# Coolant pump for machine tool tanks

**Who and why**
- Builders of lathes and machining centres need a vertical immersion pump, complete with electric motor. It stands on the coolant tank's lid, hangs in the liquid and feeds the nozzles.
- 10,000 a year.

**Performance**
- 130 L/min at a head of 6 m or more on 50 Hz. It must also run on 60 Hz.
- Continuous duty; the outlet may be shut for short spells.
- Once running, it keeps delivering down to a level 80 mm above the tank floor.
- Water-based coolant from 0 to 80 °C, with chips and grit up to 2 mm.
- Motor bearings last 20,000 h without regreasing.

**Fit**
- Tank lid to EN 12157: flange 180 mm, spigot 140 mm, four screws on 160 mm.
- Tank 300 mm deep under the lid; leave at least 25 mm at the floor.
- At most 330 mm above the lid, and 125 mm from the shaft's axis in any direction.
- Outlet G 1 1/4 at the side, above the lid, with its face 98 mm from the axis.
- At most 16 kg.

**Electrical**
- Three-phase, 230 V or 400 V, chosen by the installer; at most 3 A at 230 V, 50 Hz.
- Cable entries M20 x 1.5. The machine does the switching and overload protection.

**Safety and service**
- Motor IP55.
- A 12 mm test finger must not reach moving parts.
- Any leakage at the shaft returns to the tank.
- Wearing parts can be changed with hand tools.

**Range**
- Versions for deeper tanks and higher pressures will follow. As many parts as possible should carry over.

---

**What the duty asks of the motor**

130 L/min at 6 m is 127 W in the liquid. Small pumps waste more than half their input, and 60 Hz raises the power by 1.2³ = 1.7, so I size the motor at 550 W. At 2,870 rpm that is 1.8 N m.

The hardest pressure case is a shut outlet at 60 Hz. A 70 mm impeller then has a tip speed of 12.6 m/s, and a stage gives about half of u²/g. Two stages make 16 m, or 1.6 bar.

**Two small stages or one large one**

At 2,870 rpm a 70 mm impeller has u²/g = 11.3 m. I expect about 0.35 of that at 130 L/min, so 4 m a stage and 8 m from two.

A single stage for 6 m would need 70 x √(6/4) = 86 mm. It would fit the tank opening, but its disc friction, which grows with the fifth power of diameter, is 1.4 times that of two 70 mm discs. Each higher pressure would also need a new impeller and casing. With stages, the range grows by adding chambers.

The stack is therefore built from chambers 84 mm in diameter on a 40.5 mm pitch. The lower two hold impellers; the third carries the second stage's fixed vanes and adds reach. Fixed vanes under a chamber's floor lead the liquid inward to the next opening. The ring round each 70 mm return plate in an 82 mm bore is 6 mm wide. The narrowest main passage, between the bearing's holder and the second impeller's inlet tube, is 5.8 mm, nearly three times the largest chip.

**Sheet chambers, pulled together by two straps**

A cast iron stack with 5 mm walls would weigh about 1.5 kg more than 1 mm sheet and use up the mass limit. Drawn 304 stainless also resists the coolant, and the volume pays for the tools. Drawing alone does not align a stack, so each rim is bored to 82 mm and each spigot turned to 81.96 mm, with a flat shoulder as the stop.

Welding the whole stack shut would save the clamps but bar access to the wearing parts. Instead two 20 x 3.5 mm straps hook under the bottom cup and are drawn up to the head by M6 screws. The liquid pushes the stack apart with 0.16 N/mm² x 5,280 mm² = 845 N. At 1.2 N m each screw pulls about 1,000 N, so 2,000 N holds it. The hook sees 1,000 x 4.75 / 40.8 + 14 = 130 MPa, against 205 MPa for soft strip, which takes so tight a bend without cracking. One O-ring, squeezed 20%, seals the stack to the head; the other joints are metal to metal, and a weep there stays in the tank.

**Keeping a long, thin shaft on centre**

The first impeller hangs about 308 mm below the motor's lower bearing, on a 12 mm shaft. Unsupported, the shaft's stiffness there is 3EI/L³ = 20 N/mm, so 5 N of side force would use up the 0.25 mm gap at the neck ring. It needs a bearing in the liquid.

Grit would cut a bronze bush, so a silicon carbide bush runs on an alumina ring just above the first impeller. Its radial play is 0.10 mm. The four spigots above it can shift by 4 x 0.02 = 0.08 mm, so their shift alone does not pinch the shaft. The motor's spigot and the coupling can add to it, but at 20 N/mm each 0.1 mm beyond the play presses on the bush with only about 2 N. A slit PTFE ring floats round each impeller's eye and limits the leak back.

**Drawing the tank low**

With the floor 33 mm below the pump, a level of 80 mm lies 22 mm under the first impeller's vanes. A screw on the shaft's end lifts the liquid to them. Its lead of 60 mm advances 2.9 m/s, against 2.5 m/s of flow in the throat.

**Above the lid: seal, coupling, outlet**

One long shaft through motor and pump would save the coupling, but every tank depth would then need its own motor. A split iron coupling clamps two shafts instead. A cross pin and the motor's key set the pump shaft's height without a gauge.

The mechanical seal is bought to EN 12756. Seepage collects in a well above it and runs through a 6 mm hole and a 9 mm drain, back inside the tank opening.

The head carries motor, outlet and stack. Its waterway turns from the axis to the side, which a die's straight cores cannot form, so it is sand cast in grey iron with cores, then turned at both ends and the port. The terminal box sits on the side opposite the outlet.

**The motor**

The motor meets the pump through the 71 B14 flange and a 14 mm shaft. Thrust is about 0.08 N/mm² x 1,195 mm² x 2 = 190 N downward. With the seal's spring, the upper bearing's spring and the rotor's weight it comes to about 300 N, carried by shaft and housing shoulders at the lower 6202 bearing. The upper 6201 is sprung.

Housing, shields and terminal box are die cast in A380. The fins on each of four sides are parallel, so that slides can draw them. The stator has 24 slots and 420 turns a phase; a phase current of 1.44 A in 0.56 mm wire is 5.8 A/mm². Six studs and three links give delta for 230 V or star for 400 V.

The rotor cage has a melt of its own, 99.7% aluminium. A380 conducts about half as well, and I estimate that it would double the slip at 550 W from 6 to 12%.

**Other processes and bought parts**

Laminations, vanes and plates are stamped, shafts and sleeves turned, the fan moulded. Vanes are laser welded in fixtures. Bearings, seals, screws, circlips and cable plugs are bought.

**Order of assembly**

1. Build and close the motor; weld the impellers and chambers.
2. Turn the head upside down, press in the seal's seat and pass the shaft through with the seal's head on it.
3. Stack O-ring, chambers, sleeves and impellers; add the priming screw and tighten the shaft nut.
4. Add the bottom cup, hook in the straps and tension them evenly.
5. Turn it upright, fit pin and motor, clamp the coupling, then fit the guards.

**Check against the brief**

- 130 L/min at 6 m: to be tested. The estimate is 8 m at 2,870 rpm, and 11.3 x (2,820 / 2,870)² - 3.3 = 7.6 m at the full 6% slip. With an A380 cage the speed could drop to 2,640 rpm, which leaves little more than 6 m.
- 60 Hz: missed. At 160 L/min and 11.5 m the liquid takes 300 W, so 550 W suffices only if the pump reaches 55% efficiency, more than I assumed in sizing the motor; at half it takes 600 W. The impellers must be made smaller, which the 7.6 m at 50 Hz allows; their diameter is to be found by test. If it falls short, the flow at 60 Hz must be limited.
- Continuous duty and 3 A at 230 V: to be tested; 1.44 x √3 = 2.5 A by design.
- Shut outlet: strap pull is met, 2,000 N against 845 N. At a strap's top the screw pulls 6.25 mm off its middle, which gives 1,000 x 6.25 / 40.8 + 14 = 167 MPa, against 205 MPa for soft strip. A 2.5 mm strap would see up to 296 MPa there, beside a weld that softens even harder strip, and could bend and lose its pull. To be tested, as is how long the outlet may stay shut before the churned liquid overheats.
- Level of 80 mm: to be tested. The pump must start with the liquid above the first impeller, and must not run dry.
- Chips of 2 mm: met in the main passages, 5.8 mm or more. Wear by grit and the 0 to 80 °C range: to be tested.
- Bearings 20,000 h: met by calculation for 60 Hz duty, where the downward load is about 240 N; only shut-outlet spells reach 300 N. About 450 N equivalent load gives (7,800/450)³ = 5,200 million turns, 25,000 h at 3,450 rpm. Grease life is to be tested.
- Lid, outlet, cable entries and choice of voltage: met, with a 180 mm flange, 140 mm spigot and four holes on 160 mm; G 1 1/4 with its face at 98 mm; two M20 x 1.5 entries; and links for 230 V or 400 V.
- Depth: met, 267 mm, which leaves 33 mm of the 300, where 25 mm is the least.
- Height above the lid: met, 292 mm of 330 mm.
- Reach from the axis: met, about 112 mm of 125 mm, at the edges of the terminal box's lid.
- Mass: met, 14.6 kg of 16 kg.
- IP55: to be tested, with a gland in place of the entry's membrane.
- Test finger: met at the fan's grille, 7.5 mm, and under the coupling guards. Beside the legs a straight lower edge would leave a gap about 13 mm high and let the finger's tip in, so there the guards reach 4 mm lower, which leaves 9 mm. In the middle they stay above the cast bosses of the straps' screws, which they could otherwise strike; the head's raised middle leaves 6 mm there. Open: out of the tank, the 55 mm inlet lets the finger reach the shaft nut and the screw. The buyer must say whether the tank counts as their guard; if not, the inlet needs a strainer.
- Leakage to the tank: met for seepage, by the drain; the flow from a failed seal is to be tested.
- Service with hand tools: met with hexagon keys, a cross-head driver, spanners, circlip pliers and a bearing puller, but the bearing bush is changed together with its chamber.
- Range: met for chambers, impellers, head and motor within its power; shaft and straps change with length.

**Impellers too large for 60 Hz**

The model that follows still has the 70 mm impellers. They hold up the release of every pump, since each must also run on 60 Hz.

design.py (build123d, millimetres) builds the pieces and their assembly, and ends with product, the parts list, where each made piece names the folder of its shop programs. Its other words: bodies: what moves as one, the first standing still; joins: how the copies of a body hold; joints: a tree, each at 0 in the pose drawn; flexible: thin and springy; order: each copy with the way it comes from, and how far; show: about six seconds of the product at work; stands: false if it is held, hung or bolted down; mounted: what a wall, door or bench holds; in_place: wound, tied or threaded where it sits; yearly: how many are made in a year; spec: the ratings, loads, sizes and flows of such a product; harnesses: wires and cables with their ends, holds and runs, cut to length. Part 1 of 2:

FILE: design.py
"""Vertical two-stage immersion coolant pump with its 0.55 kW three-phase motor. It turns clockwise, seen from the fan."""
from functools import cache
from math import asin, cos, hypot, pi, radians, sin, sqrt

from build123d import *


LENGTH, FLANGE_Z = 559, 267
PITCHES = {4: 0.7, 5: 0.8, 6: 1, 8: 1.25, 20: 1.5}
CLEAR = {4: 4.5, 5: 5.5, 6: 6.6}
SAND_DRAFT, SAND_STOCK, DIE_DRAFT, CORE_DRAFT, DIE_STOCK = 1.1, 2, 1.5, 3, 0.5
FIT, LEAD_IN, LEAD_ANGLE = 0.04, 1.2, 20  # interference or play of a seat, and the cone at its mouth

# Chamber stack
STACK_D, STAGE, INLET_H, SHEET, END_SHEET = 84, 40.5, 54, 1, 1.5
SEAMS = [INLET_H + k * STAGE for k in range(4)]
WELD_Z, NECK_Z = 199, 219
STEP_D, STEP_H, FLOOR_HOLE, STACK_MOUTH = 82.3, 4.5, 40.5, 50
SEAM_D, SEAM_DEEP, SEAM_EDGE, WELD_LAP = 82, 4, 0.2, 2  # a turned spigot centres in each bored rim, which stops on its flat shoulder
HEAD_CORD, RECESS_D, RECESS_H = 3, 58, 2.4  # O-ring squeezed 20% when the stack meets the head
CUP_HOLE, RING_Z, RING_D, RING_HOLE, LUG_X, LUG_R, LUG_HOLE = 59, 6, 64, 55, 23, 9, 4
FUNNEL_D, FUNNEL_H, THROAT_H, DIMPLE_R, DIMPLE_ANGLE = 63, 12, 40, 25, 63
STRAP_W, STRAP_T, STRAP_TOP, HOOK_R, HOOK_H, SLOT_W, SLOT_Y = 20, 3.5, 239, 3, 8, 6.4, 35.3  # soft strip: the hook bears 130 MPa of its 205; its slight crown is left flat
BLOCK, BLOCK_W = 11.11, 15  # 7/16 in square bar
STRAP_SCREW_Y = 37.5  # drawn up solid with 1.2 N m and thread locker: 1000 N a strap, against 845 N in all at 1.6 bar
BLOCK_Y = STACK_D / 2 - BLOCK / 2

# A stage; heights count from its chamber's seam
IMPELLER_D, EYE_D, EYE_H, SHROUD_Z, BACK_T, VANES = 70, 37, 20, 15, 1.5, 6  # about 4 m a stage at 133 L/min and 2870 rpm
VANE_R, VANE_ARC, VANE_H, VANE_CENTRE, VANE_TURN = 30, 54, 7, 16.5, 243  # the vanes begin 1 clear of the inducer
GUIDE_R, GUIDE_ARC, GUIDE_H, GUIDE_CENTRE, GUIDE_TURN = 18, 64, 9, 19, 284  # the vanes end 2 clear of the next eye
NECK_RING_D, NECK_RING_BORE, NECK_RING_T, NECK_SLIT, NECK_LEAD, RETAINER_D, RETAINER_HOLE = 46, 39.5, 1.5, 1.2, 0.7, 62, 42
RETURN_HOLE, BUSH_D, BUSH_BORE, BUSH_H, FLUSH_D = 17, 22, 17.2, 9, 1.6  # the bush has more play than the four spigots above it together
HOLDER_D, HOLDER_RIM, HOLDER_HOLE, HOLDER_LIP = 25.4, 28, 19.5, 1
BUSH_GRIP = 0.06  # the holder's shrink fit, which stays tight in hot coolant
JOURNAL_D, JOURNAL_H, BAR_D, SLEEVE_BORE = 17, 14, 15.875, 12.2  # 5/8 in bar and tube
BACK_Z = SHROUD_Z + VANE_H
SLEEVE_H = STAGE - BACK_T - JOURNAL_H
HUB_Z, FLIGHT_Z, FLIGHT_D, FLIGHT_ARC = 16, 16.5, 35.5, 345
FLIGHT_LEAD = 60  # advances 2.9 m/s at 2870 rpm, against 2.5 m/s in the throat at 133 L/min
HUB_H = SEAMS[0] + BACK_Z - HUB_Z

# Pump shaft, seal and coupling
SHAFT_Z, NUT_M, THREAD_L, RELIEF_D, RELIEF_W, WASHER_T = 4, 8, 14, 6.2, 3, 1.6
SHAFT_D, SPLINE_W, SPLINE_L, SPLINE_RUNOUT, SPLINE_PLAY = 12, 6, 119, 7.938, 0.1
SHOULDER_Z = SEAMS[1] + BACK_Z + BACK_T + SLEEVE_H
SEAL_Z, SEAL_HEAD_H, SEAT_H, SEAT_D, SEAT_STEP, SEAT_LEAD, CORD = 255, 26, 6.5, 23, 19, 1.5, 2.5  # EN 12756 for a 12 shaft
COUPLING_D, COUPLING_H, COUPLING_W, EAR_T, SPLIT, SHAFT_GAP = 30, 48, 38, 10, 1, 4
CLAMP_X, CLAMP_Z, SEAT_BLEND, COUNTERBORE = 12.5, 15, 4.76, 11.1
PIN_D, PIN_L, PIN_DROP, KEY, KEY_L, KEY_DEPTH, KEY_RISE = 5, 20, 12, 5, 16, 3, 13  # key DIN 6885
KEY_PLAY = 0.1  # the key's ends and the cross pin set the pump shaft's height

# Pump head; heights count from the tank lid
FLANGE_D, FLANGE_T, TANK_SPIGOT, TANK_SPIGOT_H, TANK_PCD, TANK_HOLE = 180, 8, 140, 4, 160, 7  # EN 12157
NECK_D, NECK_H, NOSE_D, NOSE_H, NOSE_EDGE, GROOVE_W, GROOVE_Y = 83, FLANGE_Z - NECK_Z, STACK_MOUTH - FIT, 5, 0.8, 17.5, 30
HEAD_H, STOOL_D, STOOL_T, LEG_X, LEG_T, LEG_W = 99, 137, 6, 57, 10, 60
DRUM_D, DRUM_H, DOME_D, DOME_H, SCREW_SEAT, SEAT_CUT_D, LEDGE_W, LEDGE_Y = 88, 16, 56, 36, 22, 19.05, 72, 23
WATER_D, WATER_TOP, DUCT_D, DUCT_WALL, VENT_D, SHAFT_HOLE = 40, 15.5, 36, 6, 12, 14
PORT_X, PORT_Z, PORT_D, PORT_PITCH, PORT_CORE, PORT_DEEP = 98, 32, 41.91, 2.309, 39, 20  # G 1 1/4, ISO 228
DUCT = [(4, 0, -38.5), (63, 0, PORT_Z)]
CHIN, CHIN_D = [(18, 0, -40), (49, 0, 8)], 44
BARREL_D, PAD_W, PAD_H, PAD_T, PAD_HOLES = 62, 86, 54, 16, (66, 40)
GAUGE_X, GAUGE_Y, GAUGE_Z, GAUGE_D, GAUGE_PITCH, GAUGE_DEEP = 67, 32, 29, 9.728, 0.907, 18  # G 1/8
DRAIN_X, DRAIN_D = -47, 9
WELL_D, WELL_Z, WEEP_D, WEEP_Z = 30, 27.5, 6, 30
WEEP = Plane((-LEG_X - 1, 0, WEEP_Z), z_dir=(-1, 0, 0))
WEEP_L = LEG_X + 3 - WELL_D / 2
PLATE_W, PLATE_H, PLATE_T, PLATE_Z, PLATE_X, RIVET_Y, RIVET_D = 42, 47, 0.5, 48, 56.8, 18, 2
GUARD_W, GUARD_H, GUARD_T, GUARD_Z, GUARD_R, GUARD_RISE, WING_X = 102, 66, 0.8, 55, 64, 14.5, 37
GUARD_SCREW_X, GUARD_SCREW_UP, EMBOSS = 45, 4, 0.9
GUARD_DROP, NOTCH_W = 4, 26  # beside the legs the guards reach lower, to keep a finger out
EMBOSSES = [(-20.5, 60, 14), (0, 25, 23), (20.5, 60, 14)]  # middle, width, height

# Motor, IEC 71 B14 (FT85)
MOTOR_Z = FLANGE_Z + HEAD_H
B14_D, B14_PCD, B14_SPIGOT, B14_SPIGOT_H, STUB_D, STUB_L = 105, 85, 70, 2.5, 14, 30
COUPLING_Z = MOTOR_Z - STUB_L - SHAFT_GAP / 2
SHAFT_L = COUPLING_Z - SHAFT_GAP / 2 - SHAFT_Z
SHIELD_H, SHIELD_STEP, B14_BOSS_H, WALL, CORNER, CORNER_R, FOOT_T = 19, 4.5, 14, 3, 46, 5.5, 5
BODY_D, BODY_H, FIN_D, FIN_T, FIN_PITCH, FINS, FIN_Z, FIN_ROOT = 114, 128, 137.5, 3.4, 12, 7, 2, 40
FOOT_BOSS_Z, FOOT_BOSS_X, WEB_Z, WEB_H = (55, 96), 62, 15, 10
REGISTER_D, REGISTER_H, TOP_CORNER, TOP_LUG_R, TOP_LUG_H, TOP_T = 110, 2.5, 44, 6, 10, 4
BODY_Z = MOTOR_Z + SHIELD_H
TOP_Z = BODY_Z + BODY_H
LOWER, UPPER = (15, 21.4, 35, 11), (12, 18.4, 32, 10)  # bearings 6202 and 6201: bore, inner ring, outside, width
LOWER_Z, HUB_TOP, WAVE_H, LOWER_LIP, UPPER_LIP, LIP_W, TOP_HUB = 10, 25, 1.6, 26, 22, 7, (-13, 9)
LOWER_STOP, UPPER_STOP = 24, 15  # bores of the shoulders that stop the lip seals
SHAFT_GROOVE, FAN_GROOVE, BORE_GROOVE = (14.3, 1.1), (11.5, 1.1), (37, 1.6)  # DIN 471 and 472
UPPER_Z = TOP_Z - WAVE_H - UPPER[3]
STATOR_D, STATOR_BORE, CORE_H, CORE_UP, SLOTS, END_TURNS, AIR_GAP = 106, 58, 70, 28, 24, 22, 0.3
SLOT = [(30, -2), (42, -3.6), (42, 3.6), (30, 2)]
SLOT_R, FILM, CUFF, LINER_FROM, WEDGE_TO = 1.2, 0.25, 2.5, 31.2, 34
WINDING_D, ROTOR_BORE, COLLAR_D, BARS, CAGE_R, SKEW, END_RING = 96, 18, 19.05, 18, 22.8, 15, 8
CAGE_BAR = [(19.2, 1.4), (25.5, 2.5)]  # place and radius of its two ends; the teeth between are 3.9 wide and carry 1.7 T
ROTOR_STOCK = 0.15  # ground from the bore once the cage is cast, and from the rim once the shaft is in
DOWEL_D, DOWEL_HOLE, DOWEL_L, DOWEL_UP = 4, 3.97, 8, 46  # keeps the stator from turning when the housing is hot
DOWEL = Pos(-BODY_D / 2, 0, DOWEL_UP) * Rot(0, -90, 0)
CORE_Z, CENTRE_DEEP = BODY_Z + CORE_UP, 3
FAN_Z, FAN_D, FAN_H, FAN_HUB, FAN_HUB_H, FAN_T, BLADES, FLAT, FAN_GRIP = 524, 112, 20, 18, 12, 2.2, 9, 5, 0.09
FAN_CLIP_Z = FAN_Z + FAN_HUB_H + 0.2
COVER_D, COVER_Z, COVER_T, CROWN_D, CROWN_H, COVER_SCREW_Z = 140, 502, 0.8, 110, 9, 521
SINK_D, SINK_DEEP = 9, 2
COVER_SEAT = COVER_D - 2 * (COVER_T + SINK_DEEP)
MESH, MESH_PITCH, GRILLE_R = 7.5, 10, 46
GRILLE = [(p.position.X, p.position.Y) for p in GridLocations(MESH_PITCH, MESH_PITCH, 10, 10) if p.position.length < GRILLE_R]

# Terminal box; its z points away from the motor
BOX_W, BOX_H, BOX_R, BOX_UP, BOX_X, BOX_DEEP, PLINTH = 78, 75, 6, 39, 60, 34, (75, 74)
LID_H, LID_SEAT, LID_WALL, LID_INSET, LID_LAND = 12, 9, 2.5, 5, 0.8
BOX = Plane((0, 0, BOX_UP), x_dir=(0, -1, 0), z_dir=(-1, 0, 0))
LID_SCREWS = (BOX_W - 2 * LID_INSET, BOX_H - 2 * LID_INSET, 2, 2)
ENTRY_UP, ENTRY_OUT, ENTRY_M, ENTRY_SEAT, ENTRY_FACE, ENTRY_WALL, ENTRY_DEEP = 19, 15, 20, 26, 38.2, 6, 10  # M20 x 1.5, EN 60423
ENTRIES = [Pos(side * ENTRY_FACE, ENTRY_UP, ENTRY_OUT) * Rot(0, 90 * side, 0) for side in (-1, 1)]
BOX_GASKET_T, BOX_GAP, BOX_SCREWS = 1.5, 1.2, (52, 48, 2, 2)
PLINTH_X = BOX_X - BOX_GAP
BOARD_W, BOARD_H, BOARD_T, BOARD_UP, BOARD_SCREWS, POST_H, STUD_PITCH, STUD_SEAT = 64, 26, 8, -5, 55, 9, 15, 4.5  # the board lies below the glands' threads
LINK_W, LINK_T, NUT_H, TAG_T, EARTH_UP, WINDOW_W, WINDOW_H, WINDOW_UP = 8, 1, 3.2, 0.8, 24, 38, 14, -24
POST_D, EARTH_X, PLINTH_TAP, PLAIN_T, LOCK_T = 8, 68, 8.6, 0.8, 0.9
TAG_Z = BOARD_T + NUT_H  # on the nut that fixes the stud
LINK_Z = TAG_Z + TAG_T + NUT_H  # links and supply lie on the tag's nut, under washers and a nut of their own
PLINTH_HOLES = [BOX.location * p for p in (Pos(0, EARTH_UP, EARTH_X), *(Pos(0, 0, BOX_X) * q for q in GridLocations(*BOX_SCREWS)))]
POSTS = [Pos(-BOARD_SCREWS / 2, BOARD_UP), Pos(BOARD_SCREWS / 2, BOARD_UP)]

UP = (Align.CENTER, Align.CENTER, Align.MIN)
DOWN = (Align.CENTER, Align.CENTER, Align.MAX)
SIDES = [Rot(0, 0, 0), Rot(0, 0, 180)]
FLIP, FRONT = Rot(180, 0, 0), Rot(90, 0, 0)
FRONT_AND_BACK = [Plane(side * FRONT) for side in SIDES]


def turned(*outline):
    """A body of revolution from its (radius, height) corners."""
    with BuildPart() as body:
        with BuildSketch(Plane.XZ):
            Polygon(*outline, align=None)
        revolve(axis=Axis.Z)
    return body.part


def stepped(start, *steps):
    """A round body from its steps: (diameter, height at which it ends)."""
    starts = [start, *(z for _, z in steps)]
    return turned((0, start), *[(d / 2, z) for (d, end), begin in zip(steps, starts) for z in (begin, end)], (0, starts[-1]))


def ring(outside, bore, height):
    with BuildPart() as body:
        Cylinder(outside / 2, height, align=UP)
        Hole(bore / 2)
    return body.part


def boss(d, height, draft=DIE_DRAFT):
    """A drafted round boss on z = 0, d across at its tip; a negative height hangs down."""
    return turned((0, 0), (d / 2 + abs(height) * radians(draft), 0), (d / 2, height), (0, height))


def lead_in(d, length=LEAD_IN):
    """The room of the cone at the mouth of a bore that opens at z = 0 and runs down, or up if the length is negative."""
    return boss(d, -length, LEAD_ANGLE)


def tapped(m, depth):
    """The room of a blind tapped hole under z = 0, drilled three pitches deeper."""
    core, floor = (m - PITCHES[m]) / 2, -depth - 3 * PITCHES[m]
    return turned((0, 0), (m / 2, 0), (m / 2, -depth), (core, -depth), (core, floor), (0, floor - 0.6 * core))


def drawn(path, t=SHEET):
    """A round pressing from the middle line of its sheet: (radius, height, bend radius)."""
    with BuildPart() as shell:
        with BuildSketch(Plane.XZ):
            with BuildLine():
                FilletPolyline(*[p[:2] for p in path], radius=[p[2] for p in path[1:-1]])
            trace(line_width=t)
        revolve(axis=Axis.Z)
    return shell.part


# ---------------------------------------------------------------- Fixed stack
MID = SHEET / 2
WALL_R, EYE_R = STACK_D / 2 - MID, EYE_D / 2 + MID
END_MID = END_SHEET / 2
STEP_R, END_R = STEP_D / 2 - MID, STACK_D / 2 - END_MID
FOOT = [(FLOOR_HOLE / 2, MID - STEP_H), (STEP_R, MID - STEP_H, 2), (STEP_R, -0.3, 1), (WALL_R, 0.5, 1)]
CHAMBER = [*FOOT, (WALL_R, STAGE)]
LOWER_SHELL = [*FOOT, (WALL_R, WELD_Z - SEAMS[-1])]
UPPER_SHELL = [(STACK_MOUTH / 2, -RECESS_H - END_MID), (RECESS_D / 2 + 0.4, -RECESS_H - END_MID, 1.8), (RECESS_D / 2 + 1.6, -END_MID, 1.8), (END_R, -END_MID, 2),
               (END_R, WELD_Z - WELD_LAP - NECK_Z)]
CUP = [(CUP_HOLE / 2, RING_Z - END_MID), (RING_D / 2, RING_Z - END_MID, 2), (RING_D / 2 + 1.8, STRAP_T + END_MID, 2), (END_R, STRAP_T + END_MID, HOOK_R - END_MID), (END_R, INLET_H)]
FUNNEL = [(EYE_R, THROAT_H), (EYE_R, FUNNEL_H + MID, 2.5), (FUNNEL_D / 2 - MID, FUNNEL_H + MID, 2.5), (FUNNEL_D / 2 - MID, 0)]
RETAINER = [(RETAINER_HOLE / 2, NECK_RING_T + 0.5 + MID), (NECK_RING_D / 2 + 0.7, NECK_RING_T + 0.5 + MID, 1.2), (NECK_RING_D / 2 + 1.9, MID, 1.2), (RETAINER_D / 2, MID)]
SHROUD = [(EYE_R, -EYE_H), (EYE_R, -MID, 4), (IMPELLER_D / 2, -MID)]
COVER = [(0, -COVER_T / 2), (CROWN_D / 2, -COVER_T / 2, 8), ((COVER_D - COVER_T) / 2, -CROWN_H, 6), ((COVER_D - COVER_T) / 2, COVER_Z - LENGTH)]


def rim_bore(top):
    """The room that is bored in a rim for the next spigot."""
    r = SEAM_D / 2
    return turned((0, top), (r + SEAM_EDGE, top), (r, top - SEAM_EDGE), (r, top - SEAM_DEEP), (r - 1, top - SEAM_DEEP - 1), (0, top - SEAM_DEEP - 1))


def make_chamber(path=CHAMBER):
    with BuildPart() as chamber:
        add(drawn(path))
        with Locations((0, 0, -STEP_H)):  # spigot and shoulder
            add(ring(STACK_D + 2, SEAM_D - FIT, STEP_H), mode=Mode.SUBTRACT)
        add(rim_bore(path[-1][1]), mode=Mode.SUBTRACT)
    return chamber.part


def make_lower_shell():
    return make_chamber(LOWER_SHELL)


def make_upper_shell():
    with BuildPart() as shell:
        add(drawn(UPPER_SHELL, END_SHEET))
        with Locations((0, 0, UPPER_SHELL[-1][1])):  # its spigot centres the lower shell and backs the weld
            add(ring(STACK_D + 2, SEAM_D - FIT, WELD_LAP), mode=Mode.SUBTRACT)
    return shell.part


def hook_slots():
    with BuildSketch() as pair:
        with GridLocations(0, 2 * SLOT_Y, 1, 2):
            RectangleRounded(STRAP_W + 1.5, SLOT_W, 1)
    return pair.sketch


def make_inlet_cup():
    with BuildPart() as cup:
        add(drawn(CUP, END_SHEET))
        add(rim_bore(INLET_H), mode=Mode.SUBTRACT)
        extrude(hook_slots(), amount=HOOK_H, mode=Mode.SUBTRACT)
    return cup.part


def make_inlet_ring():
    with BuildPart() as plate:
        with BuildSketch() as flat:
            Circle(RING_D / 2)
            Circle(RING_HOLE / 2, mode=Mode.SUBTRACT)
            with Locations((RING_HOLE / 2, 0)):  # pierced lug, which can take a strainer's screw
                Circle(LUG_R)
            Circle(RING_D / 2, mode=Mode.INTERSECT)
            fillet([v for v in flat.face().inner_wires()[0].vertices() if abs(v.Y) > 1], 6)
            with Locations((LUG_X, 0)):
                Circle(LUG_HOLE / 2, mode=Mode.SUBTRACT)
        extrude(amount=SHEET)
    return plate.part


def make_inlet_funnel(path=FUNNEL):
    with BuildPart() as funnel:
        add(drawn(path))
        with Locations(*[Rot(0, 0, side * DIMPLE_ANGLE) * Pos(DIMPLE_R, 0, FUNNEL_H) for side in (-1, 1)]):  # dimples
            Cone(1.8, 3.2, SHEET, align=DOWN)
            Cone(1.5, 2.9, SHEET, align=UP, mode=Mode.SUBTRACT)
    return funnel.part


def vane(radius, arc, height, t=SHEET):
    with BuildPart() as blade:
        with BuildSketch():
            with BuildLine():
                CenterArc((0, 0), radius, -arc / 2, arc)
            trace(line_width=t)
        extrude(amount=height, dir=(0, 0, 1))
    return blade.part


def make_return_vane():
    return vane(GUIDE_R, GUIDE_ARC, GUIDE_H)


def make_return_plate():
    return ring(IMPELLER_D, RETURN_HOLE, SHEET)


def make_bearing_plate():
    return ring(IMPELLER_D, HOLDER_D + 0.1, SHEET)


def make_bearing_holder():
    with BuildPart() as holder:
        add(stepped(-HOLDER_LIP, (HOLDER_RIM, 0), (HOLDER_D, BUSH_H)))
        with Locations((0, 0, BUSH_H)):  # bored after welding, true to the chamber's spigot
            CounterBoreHole(HOLDER_HOLE / 2, BUSH_D / 2, BUSH_H)
    return holder.part


def make_bearing_bush(stock=0):
    with BuildPart() as bush:
        add(ring(BUSH_D + BUSH_GRIP + 2 * stock, BUSH_BORE - 2 * stock, BUSH_H))
        chamfer(bush.edges().filter_by(GeomType.CIRCLE), 0.4 + stock)
        with PolarLocations(BUSH_BORE / 2, 3):  # grooves that flush grit out
            Hole(FLUSH_D / 2)
    return bush.part


def make_neck_ring():
    with BuildPart() as neck:
        add(ring(NECK_RING_D, NECK_RING_BORE, NECK_RING_T))
        chamfer(neck.edges().filter_by(GeomType.CIRCLE).group_by(Axis.Z)[-1].sort_by(SortBy.RADIUS)[0], NECK_LEAD)  # finds the eye
        with Locations((NECK_RING_D / 2, 0)):  # the slit shuts under pressure before the ring grips the eye
            Box(NECK_RING_D / 2, NECK_SLIT, 4 * NECK_RING_T, mode=Mode.SUBTRACT)
    return neck.part


def make_retainer():
    return drawn(RETAINER)


def make_strap():
    y, r, z = (STACK_D + STRAP_T) / 2, HOOK_R + STRAP_T / 2, HOOK_R + STRAP_T
    with BuildPart() as strap:
        with BuildSketch(Plane.YZ):
            with BuildLine():
                Line((-y, STRAP_TOP), (-y, z))
                CenterArc((r - y, z), r, 180, 180)  # the hook wraps the cup's corner
                Line((2 * r - y, z), (2 * r - y, HOOK_H))
            trace(line_width=STRAP_T)
        extrude(amount=STRAP_W / 2, both=True)
    return strap.part


def make_strap_block():
    with BuildPart() as block:
        Box(BLOCK_W, BLOCK, BLOCK)
        with Locations((0, BLOCK_Y - STRAP_SCREW_Y)):  # M6, close to the strap
            Hole(6 / 2)
    return block.part


# ---------------------------------------------------------------- Rotating stack
def make_impeller_shroud():
    return drawn(SHROUD)


def make_impeller_vane():
    return vane(VANE_R, VANE_ARC, VANE_H)


def make_impeller_plate():
    with BuildPart() as plate:
        Cylinder(IMPELLER_D / 2, BACK_T, align=UP)
        with BuildSketch() as bore:  # four splines
            with PolarLocations(0, 2, angular_range=180):
                Rectangle(2 * SHAFT_D, SPLINE_W + SPLINE_PLAY)
            Circle(SLEEVE_BORE / 2, mode=Mode.INTERSECT)
            fillet(bore.vertices(), 0.4)
        extrude(amount=BACK_T, mode=Mode.SUBTRACT)
    return plate.part


def make_spacer_sleeve():
    return ring(BAR_D, SLEEVE_BORE, SLEEVE_H)


def make_bearing_ring():
    return ring(JOURNAL_D, SHAFT_D + FIT, JOURNAL_H)


def make_inducer_hub():
    return ring(BAR_D, SLEEVE_BORE, HUB_H)


def flight_t(r):
    """The flight's sheet, measured along the axis."""
    return SHEET * hypot(1, FLIGHT_LEAD / (2 * pi * r))


def ramp(arc, *section):
    """Part of one turn of a right-handed helical ramp, from the (radius, height) corners of its section."""
    with BuildPart() as body:
        with BuildSketch(Plane.XZ):
            Polygon(*section, align=None)
        sweep(path=Edge.make_helix(FLIGHT_LEAD, FLIGHT_LEAD * arc / 360, FLIGHT_D / 2), is_frenet=True)
    return body.part


def make_inducer_flight():
    root, tip = BAR_D / 2 + 0.05, FLIGHT_D / 2
    return ramp(FLIGHT_ARC, (root, 0), (tip, 0), (tip, flight_t(tip)), (root, flight_t(root)))  # lifts a low tank level to the first eye


def make_pump_shaft():
    with BuildPart() as shaft:
        add(stepped(0, (NUT_M, THREAD_L), (RELIEF_D, THREAD_L + RELIEF_W), (SHAFT_D, SHOULDER_Z - SHAFT_Z), (BAR_D, SEAL_Z - SHAFT_Z), (SHAFT_D, SHAFT_L)))
        ends = shaft.edges().filter_by(GeomType.CIRCLE).sort_by(Axis.Z)
        chamfer([ends[0], ends[-1]], 1)
        for side in (-1, 1):  # four rebates leave the splines
            with BuildSketch(Plane.XZ.offset(side * SPLINE_W / 2)):
                with GridLocations(SPLINE_W + SPLINE_RUNOUT, 0, 2, 1):
                    SlotCenterToCenter(2 * SPLINE_L, SPLINE_RUNOUT, rotation=90)
            extrude(amount=side * SHAFT_D, mode=Mode.SUBTRACT)
        with Locations(Pos(0, 0, COUPLING_Z - PIN_DROP - SHAFT_Z) * Rot(90, 0, 0)):
            Hole(PIN_D / 2)
    return shaft.part


def coupling_casting():
    """The split face is up, and the shafts run along y."""
    with BuildPart() as half:
        Cylinder(COUPLING_D / 2, COUPLING_H + 2, rotation=(90, 0, 0))
        with Locations((0, 0, -EAR_T)):
            Box(COUPLING_W + 2, COUPLING_H + 2, 2 * EAR_T, align=UP)
        fillet(half.edges().filter_by(Axis.Y).filter_by(lambda e: abs(e.center().Z + EAR_T) < 0.1 and abs(e.center().X) < COUPLING_D / 2), 3)
        with BuildSketch(Plane.XY.offset(SAND_STOCK - SPLIT)):
            RectangleRounded(COUPLING_W, COUPLING_H, 4)
        extrude(amount=-COUPLING_D, taper=1.5, mode=Mode.INTERSECT)
    return half.part


def make_coupling_half():
    with BuildPart() as half:
        add(coupling_casting())
        split(bisect_by=Plane.XY.offset(-SPLIT / 2), keep=Keep.BOTTOM)
        Cylinder(SHAFT_D / 2, 2 * COUPLING_H, rotation=(90, 0, 0), mode=Mode.SUBTRACT)
        with BuildPart(Plane.ZX.offset(SHAFT_GAP / 2 - SEAT_BLEND), mode=Mode.SUBTRACT) as seat:  # for the motor's shaft
            Cylinder(STUB_D / 2, COUPLING_H, align=UP)
            fillet(seat.edges().sort_by(Axis.Y)[0], SEAT_BLEND)
        with BuildSketch():
            with Locations((0, KEY_RISE)):
                SlotOverall(KEY_L + KEY_PLAY, KEY, rotation=90)
        extrude(amount=-(STUB_D / 2 + KEY - KEY_DEPTH + 0.3), mode=Mode.SUBTRACT)
        with Locations((0, -PIN_DROP)):
            Hole(PIN_D / 2 + 0.05, PIN_L / 2 + 0.5)
        with Locations((-CLAMP_X, 0)), GridLocations(0, 2 * CLAMP_Z, 1, 2):
            Hole(6 / 2)  # M6
        with Locations(Pos(CLAMP_X, 0, -COUPLING_D / 2) * Rot(180, 0, 0)), GridLocations(0, 2 * CLAMP_Z, 1, 2):
            CounterBoreHole(CLEAR[6] / 2, COUNTERBORE / 2, COUPLING_D / 2 - EAR_T)
    return half.part


# ---------------------------------------------------------------- Pump head, parted at y = 0
def cast_disc(d, low, high):
    """A disc whose faces rise with the draft from its front and back toward the parting."""
    with BuildPart() as disc:
        with BuildSketch(Plane.XZ):
            with Locations((0, (low + high) / 2)):
                Rectangle(2 * d, high - low + d * radians(SAND_DRAFT))
        extrude(amount=d / 2 + 1, both=True, taper=SAND_DRAFT)
        Cylinder(d / 2, 4 * HEAD_H, mode=Mode.INTERSECT)
    return disc.part


def rod(d, start, end):
    way = Vector(end) - Vector(start)
    return Solid.make_cylinder(d / 2, way.length, Plane(start, x_dir=(0, 1, 0), z_dir=way))


@cache
def head_casting():
    with BuildPart() as head:
        add(cast_disc(FLANGE_D, 0.5 - SAND_STOCK, FLANGE_T))
        add(cast_disc(STOOL_D + 2 * SAND_STOCK, HEAD_H - STOOL_T - 0.5, HEAD_H + SAND_STOCK - 0.5))
        with BuildSketch(Plane.XZ):  # legs
            with Locations((0, HEAD_H / 2)), GridLocations(2 * LEG_X - LEG_T, 0, 2, 1):
                Rectangle(LEG_T + LEG_W * radians(SAND_DRAFT), HEAD_H - 2)
        extrude(amount=LEG_W / 2, both=True, taper=SAND_DRAFT)
        fillet(head.edges(Select.NEW), 3)
        with BuildSketch(Plane.XZ):  # ribs for the guards' screws
            with Locations((0, GUARD_Z + GUARD_SCREW_UP)), GridLocations(2 * GUARD_SCREW_X + 4, 0, 2, 1):
                SlotCenterToCenter(4, 11)
        extrude(amount=LEG_W / 2, both=True, taper=SAND_DRAFT)
        with BuildPart() as barrel:  # outlet
            with BuildSketch(Plane.YZ.offset(LEG_X - 2)):
                with Locations((0, PORT_Z)):
                    Circle(BARREL_D / 2)
                    Rectangle(BARREL_D, PORT_Z - 2, align=(Align.CENTER, Align.MAX))
            extrude(amount=PORT_X - PAD_T - LEG_X + 4)
            fillet(barrel.faces().sort_by(Axis.X)[-1].edges().sort_by(Axis.Z)[1:], 5)
        with BuildSketch(Plane.XZ):  # its pad
            with Locations((PORT_X - PAD_T - 1, PORT_Z)):
                RectangleRounded(PAD_T + 1.5 + SAND_STOCK, PAD_H + 1.5, 1.5, align=(Align.MIN, Align.CENTER))
        extrude(amount=PAD_W / 2, both=True, taper=SAND_DRAFT)
        with Locations(Plane((GAUGE_X, BARREL_D / 2 - 3, GAUGE_Z), z_dir=(0, 1, 0))):
            add(boss(16, 5.5, 10))
        add(cast_disc(TANK_SPIGOT + 2 * SAND_STOCK, -TANK_SPIGOT_H, 0))
        add(cast_disc(DRUM_D, 2, DRUM_H))
        add(turned((0, DRUM_H - 1), (DOME_D / 2, DRUM_H - 1), (DOME_D / 2 - 8, DOME_H), (0, DOME_H + 1)))  # seal housing
        with BuildSketch(Plane.XZ):  # rib for the weep hole
            with Locations((-WELL_D / 2, DOME_H + 1.5)):
                RectangleRounded(LEG_X - LEG_T / 2 - WELL_D / 2, DOME_H - FLANGE_T, 2, align=(Align.MAX, Align.MAX))
        extrude(amount=WEEP_D / 2 + 5, both=True, taper=SAND_DRAFT)
        with BuildSketch(Plane.XZ):  # bosses for the straps' screws
            with Locations((0, SCREW_SEAT + SAND_STOCK)):
                RectangleRounded(STRAP_W, DRUM_H, 3, align=(Align.CENTER, Align.MAX))
        extrude(amount=DRUM_D / 2 - 0.5, both=True, taper=SAND_DRAFT)
        add(stepped(-NECK_H - SAND_STOCK, (NECK_D, 0)))
        add(rod(DUCT_D + 2 * DUCT_WALL, *DUCT))
        add(rod(CHIN_D, *CHIN))
        fillet(head.edges(Select.NEW), 2)
        add(cast_disc(2 * FLANGE_D, 1.5 - NECK_H, 2 * HEAD_H), mode=Mode.INTERSECT)
        add(cast_disc(NOSE_D + 2 * SAND_STOCK, 0.5 - NECK_H - NOSE_H - SAND_STOCK, -NECK_H))
        for side in FRONT_AND_BACK:  # grooves for the straps' screws
            with BuildSketch(side.offset(NECK_D / 2 + 1)):
                with Locations((0, -TANK_SPIGOT_H - 1)):
                    RectangleRounded(GROOVE_W + 1, 2 * NECK_H, 3, align=(Align.CENTER, Align.MAX))
            extrude(amount=GROOVE_Y - NECK_D / 2 - 1, taper=2, mode=Mode.SUBTRACT)
    return head.part


def head_waterway(beyond=25):
    """From the neck's mouth past the seal to the port, and a little beyond both."""
    with BuildPart() as room:
        add(stepped(-NECK_H - NOSE_H - beyond, (WATER_D, WATER_TOP)))
        fillet(room.edges().sort_by(Axis.Z)[-1], 5)
        with BuildPart() as belly:  # keeps the neck's wall even
            with BuildSketch(Plane.XY.offset(DUCT_WALL + 1 - NECK_H)):
                SlotOverall(NECK_D - 2 * DUCT_WALL - 2, 2 * (GROOVE_Y - DUCT_WALL))
            extrude(amount=NECK_H - 1)
            fillet(belly.faces().filter_by(Axis.Z).edges(), 10)
        with BuildLine() as way:
            FilletPolyline(*DUCT, (PORT_X + beyond, 0, PORT_Z), radius=22)
        with BuildSketch(Plane(way.wire() @ 0, z_dir=way.wire() % 0)):
            Circle(DUCT_D / 2)
        sweep()
        add(rod(VENT_D, (0, 0, WATER_TOP - 8), (DUCT[1][0] - 10, 0, WATER_TOP)))  # lets the air out from round the seal
    return room.part


def make_pump_head():
    with BuildPart() as head:
        add(head_casting())
        add(head_waterway(), mode=Mode.SUBTRACT)
        add(stepped(-NECK_H - NOSE_H, (NOSE_D, -NECK_H), (TANK_SPIGOT, 0), (2 * FLANGE_D, HEAD_H - 2 * STOOL_T), (STOOL_D, HEAD_H)), mode=Mode.INTERSECT)  # turned faces
        add(stepped(0, (SEAT_D, SEAL_Z + SEAL_HEAD_H + SEAT_H - FLANGE_Z), (SHAFT_HOLE, WELL_Z), (WELL_D, HEAD_H - 2 * STOOL_T), (B14_SPIGOT, HEAD_H)), mode=Mode.SUBTRACT)
        chamfer(head.faces().sort_by(Axis.Z)[0].outer_wire().edges(), NOSE_EDGE)
        with Locations((0, 0, WATER_TOP)):  # lead-in for the seat's O-ring
            add(lead_in(SEAT_D, -SEAT_LEAD), mode=Mode.SUBTRACT)
        split(bisect_by=Plane.YZ.offset(PORT_X), keep=Keep.BOTTOM)
        with Locations(Plane.YZ.offset(PORT_X)), Locations((0, PORT_Z)):
            add(stepped(0, (PORT_D, -PORT_DEEP), (PORT_CORE, -PORT_DEEP - 4)), mode=Mode.SUBTRACT)
            with GridLocations(*PAD_HOLES, 2, 2):
                add(tapped(6, 9), mode=Mode.SUBTRACT)
        with PolarLocations(TANK_PCD / 2, 4, 45):
            Hole(TANK_HOLE / 2, 2 * FLANGE_T)
        with Locations((0, 0, HEAD_H)), PolarLocations(B14_PCD / 2, 4, 45):
            Hole(CLEAR[6] / 2, 2 * STOOL_T)
        with GridLocations(0, 2 * STRAP_SCREW_Y, 1, 2):
            Hole(CLEAR[6] / 2, DOME_H)
        with Locations(WEEP):  # seepage gathers in the well round the shaft and runs along the rib to the drain, back to the tank
            Cylinder(WEEP_D / 2, WEEP_L, align=DOWN, mode=Mode.SUBTRACT)
        with Locations((DRAIN_X, 0, 0)):
            add(turned((0, -2 * TANK_SPIGOT_H), (DRAIN_D / 2, -2 * TANK_SPIGOT_H), (DRAIN_D / 2, WEEP_Z - 1), (0, WEEP_Z - 1 + 0.3 * DRAIN_D)), mode=Mode.SUBTRACT)
        for side in FRONT_AND_BACK:
            for y, z, width in ((LEDGE_Y, HEAD_H - STOOL_T - SEAT_CUT_D / 2, LEDGE_W), (GROOVE_Y, SCREW_SEAT + SEAT_CUT_D / 2, BLOCK_W)):
                with BuildSketch(side.offset(y)):  # seats of the motor's bolts and the straps' screws
                    with Locations((0, z)):
                        SlotCenterToCenter(width, SEAT_CUT_D)
                extrude(amount=FLANGE_D / 2, mode=Mode.SUBTRACT)
            with Locations(side.offset(LEG_W / 2)), Locations((0, GUARD_Z + GUARD_SCREW_UP)), GridLocations(2 * GUARD_SCREW_X, 0, 2, 1):
                add(tapped(4, 9), mode=Mode.SUBTRACT)
        with Locations(Plane((GAUGE_X, GAUGE_Y, GAUGE_Z), z_dir=(0, 1, 0))):
            add(stepped(-GAUGE_DEEP, (GAUGE_D, 0), (SEAT_CUT_D, 5)), mode=Mode.SUBTRACT)
        with Locations(Plane.ZY.offset(PLATE_X)), Locations((PLATE_Z, 0)):  # flat for the rating plate
            Box(PLATE_H + 3, LEG_W + 2, 2, align=UP, mode=Mode.SUBTRACT)
            with GridLocations(0, 2 * RIVET_Y, 1, 2):
                Hole(RIVET_D / 2, 6)
    return head.part


def guard_form(t):
    """All that lies behind the guard's face, taken t above its back."""
    centre, r, flank = GUARD_RISE - GUARD_R, GUARD_R + t, 0.41 * t
    with BuildPart() as form:
        with BuildSketch(Plane.XZ) as plan:
            with Locations((0, centre)):
                Circle(r)
            Trapezoid(2 * WING_X + 2.3 * t, 2 * GUARD_RISE, 60, align=(Align.CENTER, Align.MIN), mode=Mode.INTERSECT)
            with Locations((0, t)):
                Rectangle(GUARD_W + 30, 15 + t, align=(Align.CENTER, Align.MAX))
            feet, shoulders = plan.vertices().filter_by(lambda v: 1 < abs(v.X) < GUARD_W / 2).group_by(Axis.Y)
            fillet(shoulders, 1.2 + t)
            fillet([plan.vertices().sort_by_distance(v)[0] for v in feet], 2 - t)
        extrude(amount=GUARD_H / 2 + 15, both=True)
        for y, width, height in EMBOSSES:
            slope, reach = asin(width / 2 / GUARD_R) + pi / 4, GUARD_R * cos(pi / 4) + t
            with BuildPart():
                with BuildSketch(Plane.YZ):
                    with Locations((y, centre + r)):
                        Trapezoid(height + 2 * (EMBOSS + flank), 2 * EMBOSS, 45)
                revolve(axis=Axis((0, 0, centre), (0, 1, 0)))
                with BuildSketch(Plane.XZ):  # its sloped ends
                    Polygon((-reach / sin(slope), centre), (reach / sin(slope), centre), (0, centre + reach / cos(slope)), align=None)
                extrude(amount=GUARD_H, both=True, mode=Mode.INTERSECT)
    return form.part


def make_coupling_guard():
    with BuildPart() as guard:
        with BuildSketch():
            with Locations((0, -GUARD_DROP / 2)):
                RectangleRounded(GUARD_W, GUARD_H + GUARD_DROP, 4)
            with Locations((0, -GUARD_H / 2)):  # clears the boss of the strap's screw
                RectangleRounded(NOTCH_W, 2 * GUARD_DROP, 2, align=(Align.CENTER, Align.MAX), mode=Mode.SUBTRACT)
            with Locations((0, GUARD_SCREW_UP)), GridLocations(2 * GUARD_SCREW_X, 0, 2, 1):
                Circle(CLEAR[4] / 2, mode=Mode.SUBTRACT)
        extrude(amount=2 * GUARD_RISE)
        add(guard_form(GUARD_T), mode=Mode.INTERSECT)
        add(guard_form(0), mode=Mode.SUBTRACT)
    return guard.part


def make_rating_plate():
    with BuildPart() as plate:
        with BuildSketch():
            RectangleRounded(PLATE_W, PLATE_H, 2)
            with GridLocations(2 * RIVET_Y, 0, 2, 1):
                Circle(RIVET_D / 2 + 0.15, mode=Mode.SUBTRACT)
        extrude(amount=PLATE_T)
    return plate.part


# ---------------------------------------------------------------- Motor
def pillow(inset=0):
    """Outline of the motor's lower flange: the barrel, with tangents to four screw lugs."""
    r, lug = BODY_D / 2 - inset, CORNER_R - inset
    lean = asin((r - lug) / (CORNER * sqrt(2))) - pi / 4
    tip, side = r / (cos(lean) + sin(lean)), r / cos(lean)
    with BuildSketch() as outline:
        with BuildLine():
            FilletPolyline((side, 0), (tip, tip), (0, side), (-tip, tip), (-side, 0), (-tip, -tip), (0, -side), (tip, -tip), radius=[r, lug] * 4, close=True)
        make_face()
    return outline.sketch


def top_lugs():
    with BuildSketch() as outline:
        with PolarLocations(0, 2, 45, 180):
            SlotCenterToCenter(2 * sqrt(2) * TOP_CORNER, 2 * TOP_LUG_R)
    return outline.sketch


@cache
def drive_shield_casting():
    top, step = SHIELD_H + DIE_STOCK, SHIELD_STEP
    with BuildPart() as shield:
        with BuildSketch(Plane.XY.offset(top)):
            add(pillow())
        extrude(amount=step - top, taper=DIE_DRAFT)
        with Locations((0, 0, step)):
            add(boss(B14_D, -step - DIE_STOCK, CORE_DRAFT))
        add(boss(B14_SPIGOT + 2 * DIE_STOCK, -B14_SPIGOT_H, 4))
        with Locations((0, 0, -B14_SPIGOT_H)):
            add(boss(B14_SPIGOT - 2 * WALL, B14_SPIGOT_H, 8), mode=Mode.SUBTRACT)
        with BuildSketch(Plane.XY.offset(top)):
            add(pillow(WALL))
        extrude(amount=step + WALL - top, taper=CORE_DRAFT, mode=Mode.SUBTRACT)
        with Locations((0, 0, step + WALL)):
            add(boss(B14_D - 4 * WALL, -step, 30), mode=Mode.SUBTRACT)
        with Locations((0, 0, step + 1)), GridLocations(2 * CORNER - 1.5, 2 * CORNER - 1.5, 2, 2):
            add(boss(2 * CORNER_R, top - step - 1))
        with Locations((0, 0, 1)):
            add(boss(LOWER[2] + 8, HUB_TOP - 1))
            with PolarLocations(B14_PCD / 2, 4, 45):
                add(boss(12, B14_BOSS_H - 1))
        with BuildSketch(Plane.XY.offset(1)):  # ribs
            with PolarLocations(30, 4, 45):
                Rectangle(22, WALL + 0.5)
        extrude(amount=B14_BOSS_H - 3, taper=2)
        r = LOWER_LIP / 2 + WALL
        add(turned((r - 0.4, 0), (r + 2.9, 0), (r + 2.5, LIP_W), (r, LIP_W)), mode=Mode.SUBTRACT)  # keeps the hub's wall even
        with Locations((0, 0, -DIE_STOCK)), PolarLocations(B14_PCD / 2, 4, 45):  # cored for the tap drills
            add(boss(3.4, B14_BOSS_H + DIE_STOCK, 2), mode=Mode.SUBTRACT)
        with Locations((0, 0, step)), GridLocations(2 * CORNER, 2 * CORNER, 2, 2):
            add(boss(2.6, top - step, 2), mode=Mode.SUBTRACT)
        add(turned((0, 0), (LOWER_STOP / 2 - 0.1, 0), (LOWER_STOP / 2 - 0.65, LOWER_Z + DIE_STOCK), (LOWER[2] / 2 - 0.95, LOWER_Z + DIE_STOCK),
                   (LOWER[2] / 2 - 0.3, HUB_TOP), (0, HUB_TOP)), mode=Mode.SUBTRACT)
    return shield.part


def make_drive_shield():
    seat_top = LOWER_Z + LOWER[3]
    with BuildPart() as shield:
        add(drive_shield_casting())
        add(stepped(-B14_SPIGOT_H, (B14_SPIGOT - FIT, 0), (2 * BODY_D, SHIELD_H), (STATOR_BORE, HUB_TOP)), mode=Mode.INTERSECT)
        add(stepped(0, (LOWER_LIP, LIP_W), (LOWER_STOP, LOWER_Z), (LOWER[2], seat_top), (BORE_GROOVE[0], seat_top + BORE_GROOVE[1]), (LOWER[2], HUB_TOP)), mode=Mode.SUBTRACT)
        add(lead_in(LOWER_LIP, -LEAD_IN), mode=Mode.SUBTRACT)
        with Locations((0, 0, HUB_TOP)):
            add(lead_in(LOWER[2]), mode=Mode.SUBTRACT)
        with Locations((0, 0, SHIELD_H - REGISTER_H - 0.5)):
            add(ring(REGISTER_D, REGISTER_D - 8, SHIELD_H), mode=Mode.SUBTRACT)
        with PolarLocations(B14_PCD / 2, 4, 45):
            Hole(6 / 2)  # M6
        with GridLocations(2 * CORNER, 2 * CORNER, 2, 2):
            Hole(5 / 2)  # M5
    return shield.part


def lead_window():
    with BuildSketch() as window:
        with Locations((0, WINDOW_UP)):
            RectangleRounded(WINDOW_W, WINDOW_H, 4)
    return window.sketch


def housing_bore():
    """As cast: two drafted cores meet at the stator's shoulder."""
    r, meet, low, high = STATOR_D / 2, CORE_UP + DIE_STOCK, -REGISTER_H, BODY_H + DIE_STOCK
    return turned((0, low), (r - 0.8, low), (r - 1.7, meet), (r - 0.25, high), (0, high))


def lug_cores():
    """Holes that are cast in the upper lugs, for the tap drill."""
    return [Pos(0, 0, BODY_H + DIE_STOCK) * p * boss(2.6, -TOP_LUG_H - DIE_STOCK, 2) for p in GridLocations(2 * TOP_CORNER, 2 * TOP_CORNER, 2, 2)]


@cache
def housing_casting():
    between = FIN_PITCH * (FINS - 2)  # across the outermost gaps between fins
    with BuildPart() as side:  # the fins of a side are parallel, so that a slide draws them
        for k in range(FINS):
            y = (k - FINS // 2) * FIN_PITCH
            with BuildSketch(Plane.YZ.offset(FIN_ROOT)):
                with Locations((y, FIN_Z)):
                    Rectangle(FIN_T, BODY_H - FIN_Z - 1, align=(Align.CENTER, Align.MIN))
            extrude(amount=sqrt((FIN_D / 2) ** 2 - (abs(y) + 1.2) ** 2) - FIN_ROOT, taper=DIE_DRAFT)
    with BuildPart() as web:  # between the outer fins, with a sloped top
        with BuildSketch(Plane.YZ):
            Polygon((FIN_ROOT, WEB_Z), (BODY_D / 2, WEB_Z + 0.5), (BODY_D / 2, WEB_Z + 2), (FIN_ROOT, WEB_Z + WEB_H), align=None)
        extrude(amount=FIN_PITCH / 2, both=True)
    with BuildPart() as housing:
        with PolarLocations(0, 4):
            add(side.part)
        with BuildSketch(BOX.offset(FIN_ROOT)):  # plinth of the terminal box
            Rectangle(PLINTH[0] + 1, PLINTH[1] + 1)
        extrude(amount=PLINTH_X - FIN_ROOT, taper=DIE_DRAFT)
        with BuildSketch(BOX.offset(FIN_D / 2)):
            Rectangle(BOX_W, BOX_H + 2)
        extrude(amount=PLINTH_X - FIN_D / 2, taper=DIE_DRAFT, mode=Mode.SUBTRACT)
        with BuildSketch(BOX.offset(PLINTH_X)):
            RectangleRounded(PLINTH[0] - 2 * WALL, PLINTH[1] - 2 * WALL, 2)
        extrude(amount=FIN_ROOT - PLINTH_X, taper=DIE_DRAFT, mode=Mode.SUBTRACT)
        with Locations(BOX.offset(FIN_ROOT)):
            with GridLocations(*BOX_SCREWS):  # left bare: the box seats on them, which limits the gasket's squeeze and earths it
                add(boss(POST_D, BOX_X - FIN_ROOT))
            with Locations((0, EARTH_UP)):  # earth terminal, through the box's floor
                add(boss(POST_D, EARTH_X - FIN_ROOT))
        add(stepped(-DIE_STOCK, (BODY_D, BODY_H + DIE_STOCK)))
        add(boss(REGISTER_D + 2 * DIE_STOCK, -REGISTER_H, 4))
        with BuildSketch(Plane.XY.offset(-DIE_STOCK)):
            add(pillow())
        extrude(amount=FOOT_T + DIE_STOCK)
        with BuildSketch(Plane.XY.offset(BODY_H - TOP_LUG_H)):
            add(top_lugs())
        extrude(amount=TOP_LUG_H + DIE_STOCK)
        with BuildSketch(Plane.YZ.offset(FIN_ROOT)):  # bosses for feet
            with Locations(*[(0, z) for z in FOOT_BOSS_Z]), GridLocations(between, 0, 2, 1):
                Rectangle(FIN_PITCH + 1, FIN_PITCH)
        extrude(amount=FOOT_BOSS_X - FIN_ROOT, taper=DIE_DRAFT)
        with Locations(*[Plane.YZ.offset(FOOT_BOSS_X) * Pos(0, z) for z in FOOT_BOSS_Z]), GridLocations(between, 0, 2, 1):
            add(boss(4.8, -14, CORE_DRAFT), mode=Mode.SUBTRACT)
        with Locations(*PLINTH_HOLES):  # cored for the tap drill
            add(boss(2.5, -7, 2), mode=Mode.SUBTRACT)
        with Locations(*SIDES), GridLocations(between, 0, 2, 1):
            add(web.part)
        add([housing_bore(), *lug_cores()], mode=Mode.SUBTRACT)
        with BuildSketch(BOX.offset(PLINTH_X)):
            add(lead_window())
        extrude(amount=FIN_ROOT - PLINTH_X, taper=CORE_DRAFT, mode=Mode.SUBTRACT)
    return housing.part


def make_motor_housing():
    with BuildPart() as housing:
        add(housing_casting())
        add(stepped(-REGISTER_H - 1, (REGISTER_D - FIT, 0), (2 * BODY_D, BODY_H)), mode=Mode.INTERSECT)
        add(stepped(CORE_UP, (STATOR_D, BODY_H)), mode=Mode.SUBTRACT)
        with Locations((0, 0, BODY_H)):
            add(lead_in(STATOR_D), mode=Mode.SUBTRACT)
        with GridLocations(2 * CORNER, 2 * CORNER, 2, 2):
            Hole(CLEAR[5] / 2, FOOT_T)
        with Locations((0, 0, BODY_H)), GridLocations(2 * TOP_CORNER, 2 * TOP_CORNER, 2, 2):
            Hole(5 / 2, TOP_LUG_H)  # M5
        with Locations(*PLINTH_HOLES):
            add(tapped(4, PLINTH_TAP), mode=Mode.SUBTRACT)
        with Locations(DOWEL):
            Hole(DOWEL_HOLE / 2, DOWEL_L)
    return housing.part


@cache
def top_shield_casting():
    with BuildPart() as shield:
        with BuildSketch(Plane.XY.offset(-DIE_STOCK)) as plan:
            Circle(BODY_D / 2)
            add(top_lugs())
            Rectangle(14, COVER_SEAT + 2)
            fillet(plan.vertices().filter_by(lambda v: abs(Vector(v).length - BODY_D / 2) < 0.01 and abs(v.Y) > 1), 2)
        extrude(amount=TOP_T + DIE_STOCK, taper=CORE_DRAFT)
        with BuildSketch(Plane.XY.offset(TOP_T)):  # lugs for the fan cover
            with GridLocations(0, COVER_SEAT - 6.6, 1, 2):
                RectangleRounded(12, 8, 1)
        extrude(amount=COVER_SCREW_Z - TOP_Z + 5 - TOP_T, taper=2)
        add(boss(UPPER[2] + 7, TOP_HUB[0], 2))
        add(boss(UPPER_LIP + 7, TOP_HUB[1], CORE_DRAFT))
        r = STATOR_D / 2 + DIE_STOCK
        add(turned((r + 0.2, 0), (r, -REGISTER_H - LEAD_IN), (r - WALL, -REGISTER_H - LEAD_IN), (r - WALL - 0.4, 0)))  # spigot
        add(turned((0, TOP_HUB[0]), (UPPER[2] / 2 - 0.3, TOP_HUB[0]), (UPPER[2] / 2 - 0.9, -DIE_STOCK), (UPPER_LIP / 2 - 0.4, -DIE_STOCK),
                   (UPPER_LIP / 2 - 0.8, LIP_W - DIE_STOCK), (UPPER_STOP / 2 - 0.4, LIP_W - DIE_STOCK), (UPPER_STOP / 2 - 0.6, TOP_HUB[1]), (0, TOP_HUB[1])), mode=Mode.SUBTRACT)
    return shield.part

def make_top_shield():
    with BuildPart() as shield:
        add(top_shield_casting())
        add(stepped(TOP_HUB[0], (STATOR_D - FIT, 0), (COVER_SEAT, SHIELD_H)), mode=Mode.INTERSECT)
        add(stepped(TOP_HUB[0], (UPPER[2], 0), (UPPER_LIP, LIP_W), (UPPER_STOP, TOP_HUB[1])), mode=Mode.SUBTRACT)
        with Locations((0, 0, TOP_HUB[0])):
            add(lead_in(UPPER[2], -LEAD_IN), mode=Mode.SUBTRACT)
        add(lead_in(UPPER_LIP, -LEAD_IN), mode=Mode.SUBTRACT)
        with GridLocations(2 * TOP_CORNER, 2 * TOP_CORNER, 2, 2):
            Hole(CLEAR[5] / 2)
        with Locations(*[side * Pos(0, -COVER_SEAT / 2, COVER_SCREW_Z - TOP_Z) * Rot(90, 0, 0) for side in SIDES]):
            Hole(4 / 2, 10)  # M4
    return shield.part


def slot(films=0):
    """A stator slot, less so many layers of film."""
    with BuildSketch() as room:
        Polygon(*SLOT, align=None)
        if films:
            offset(amount=-films * FILM, kind=Kind.INTERSECTION)
        fillet(room.vertices(), SLOT_R - films * FILM)
    return room.sketch


def make_stator_core():
    with BuildPart() as core:
        with BuildSketch():
            Circle(STATOR_D / 2 + FIT)  # shrink fit
            Circle(STATOR_BORE / 2, mode=Mode.SUBTRACT)
            with PolarLocations(0, SLOTS):
                add(slot(), mode=Mode.SUBTRACT)
            with PolarLocations(STATOR_BORE / 2, SLOTS):
                Rectangle(6, 2.2, mode=Mode.SUBTRACT)
        extrude(amount=CORE_H)
        with Locations(Pos(0, 0, -CORE_UP) * DOWEL):
            Hole(DOWEL_D / 2, DOWEL_L + 0.5)
    return core.part


def film_channel(layer, edge, keep):
    """A channel of film in a slot, which stands out of the core at both ends."""
    with BuildPart() as channel:
        with BuildSketch(Plane.XY.offset(-CUFF)):
            add(slot(layer))
            add(slot(layer + 1), mode=Mode.SUBTRACT)
        extrude(amount=CORE_H + 2 * CUFF)
        split(bisect_by=Plane.YZ.offset(edge), keep=keep)
    return channel.part


def make_slot_liner():
    return film_channel(0, LINER_FROM, Keep.TOP)


def make_slot_wedge():
    return film_channel(1, WEDGE_TO, Keep.BOTTOM)  # shuts the slot's mouth and laps inside the liner


def make_stator_winding():
    inner = STATOR_BORE / 2 + 1.2
    with BuildSketch() as wires:
        add(slot(1))
        split(bisect_by=Plane.YZ.offset(WEDGE_TO))
        add(slot(2))
    with BuildPart() as winding:  # the end turns include their phase papers and lacing
        with BuildSketch(Plane.XY.offset(CORE_H / 2)):
            with PolarLocations(0, SLOTS):
                add(wires.sketch)
        extrude(amount=(CORE_H + END_TURNS) / 2, both=True)
        with BuildSketch(Plane.XZ):
            with Locations((inner, CORE_H / 2)), GridLocations(0, CORE_H + END_TURNS + 3, 1, 2):
                RectangleRounded(WINDING_D / 2 - inner, END_TURNS - 3, 5, align=(Align.MIN, Align.CENTER))
        revolve(axis=Axis.Z)
    return winding.part


@cache
def cage_bar():
    with BuildSketch() as section:
        for place, r in CAGE_BAR:
            with Locations((place, 0)):
                Circle(r)
        make_hull()
    return Solid.extrude_linear_with_rotation(section.face(), (0, 0, 0), (0, 0, CORE_H), SKEW)


def make_rotor_core(stock=0):
    with BuildPart() as core:
        add(ring(STATOR_BORE - 2 * (AIR_GAP - stock), ROTOR_BORE - 2 * stock, CORE_H))
        with PolarLocations(0, BARS):
            add(cage_bar(), mode=Mode.SUBTRACT)
    return core.part


def end_ring():
    return turned((CAGE_R - 8.5, 0), (CAGE_R + 5.5, 0), (CAGE_R + 5.1, -END_RING), (CAGE_R - 8, -END_RING))


def make_rotor_cage():
    with BuildPart() as cage:
        add(end_ring())
        mirror(about=Plane.XY.offset(CORE_H / 2))
        with PolarLocations(0, BARS):
            add(cage_bar())
    return cage.part


# Diameter and upper end of each step, from the flange's face; the bearings slide over the seals' tracks (h9) to their seats (k5)
MOTOR_STEPS = [(STUB_D, 0), (LOWER[0] - 0.02, LOWER_Z), (LOWER[0] + 0.01, LOWER_Z + LOWER[3]), (COLLAR_D, CORE_Z - MOTOR_Z), (ROTOR_BORE + FIT, CORE_Z + CORE_H - MOTOR_Z),
               (ROTOR_BORE - 1, UPPER_Z - MOTOR_Z), (UPPER[0] + 0.01, UPPER_Z + UPPER[3] - MOTOR_Z), (UPPER[0] - 0.02, FAN_Z + FAN_HUB_H + 4 - MOTOR_Z)]
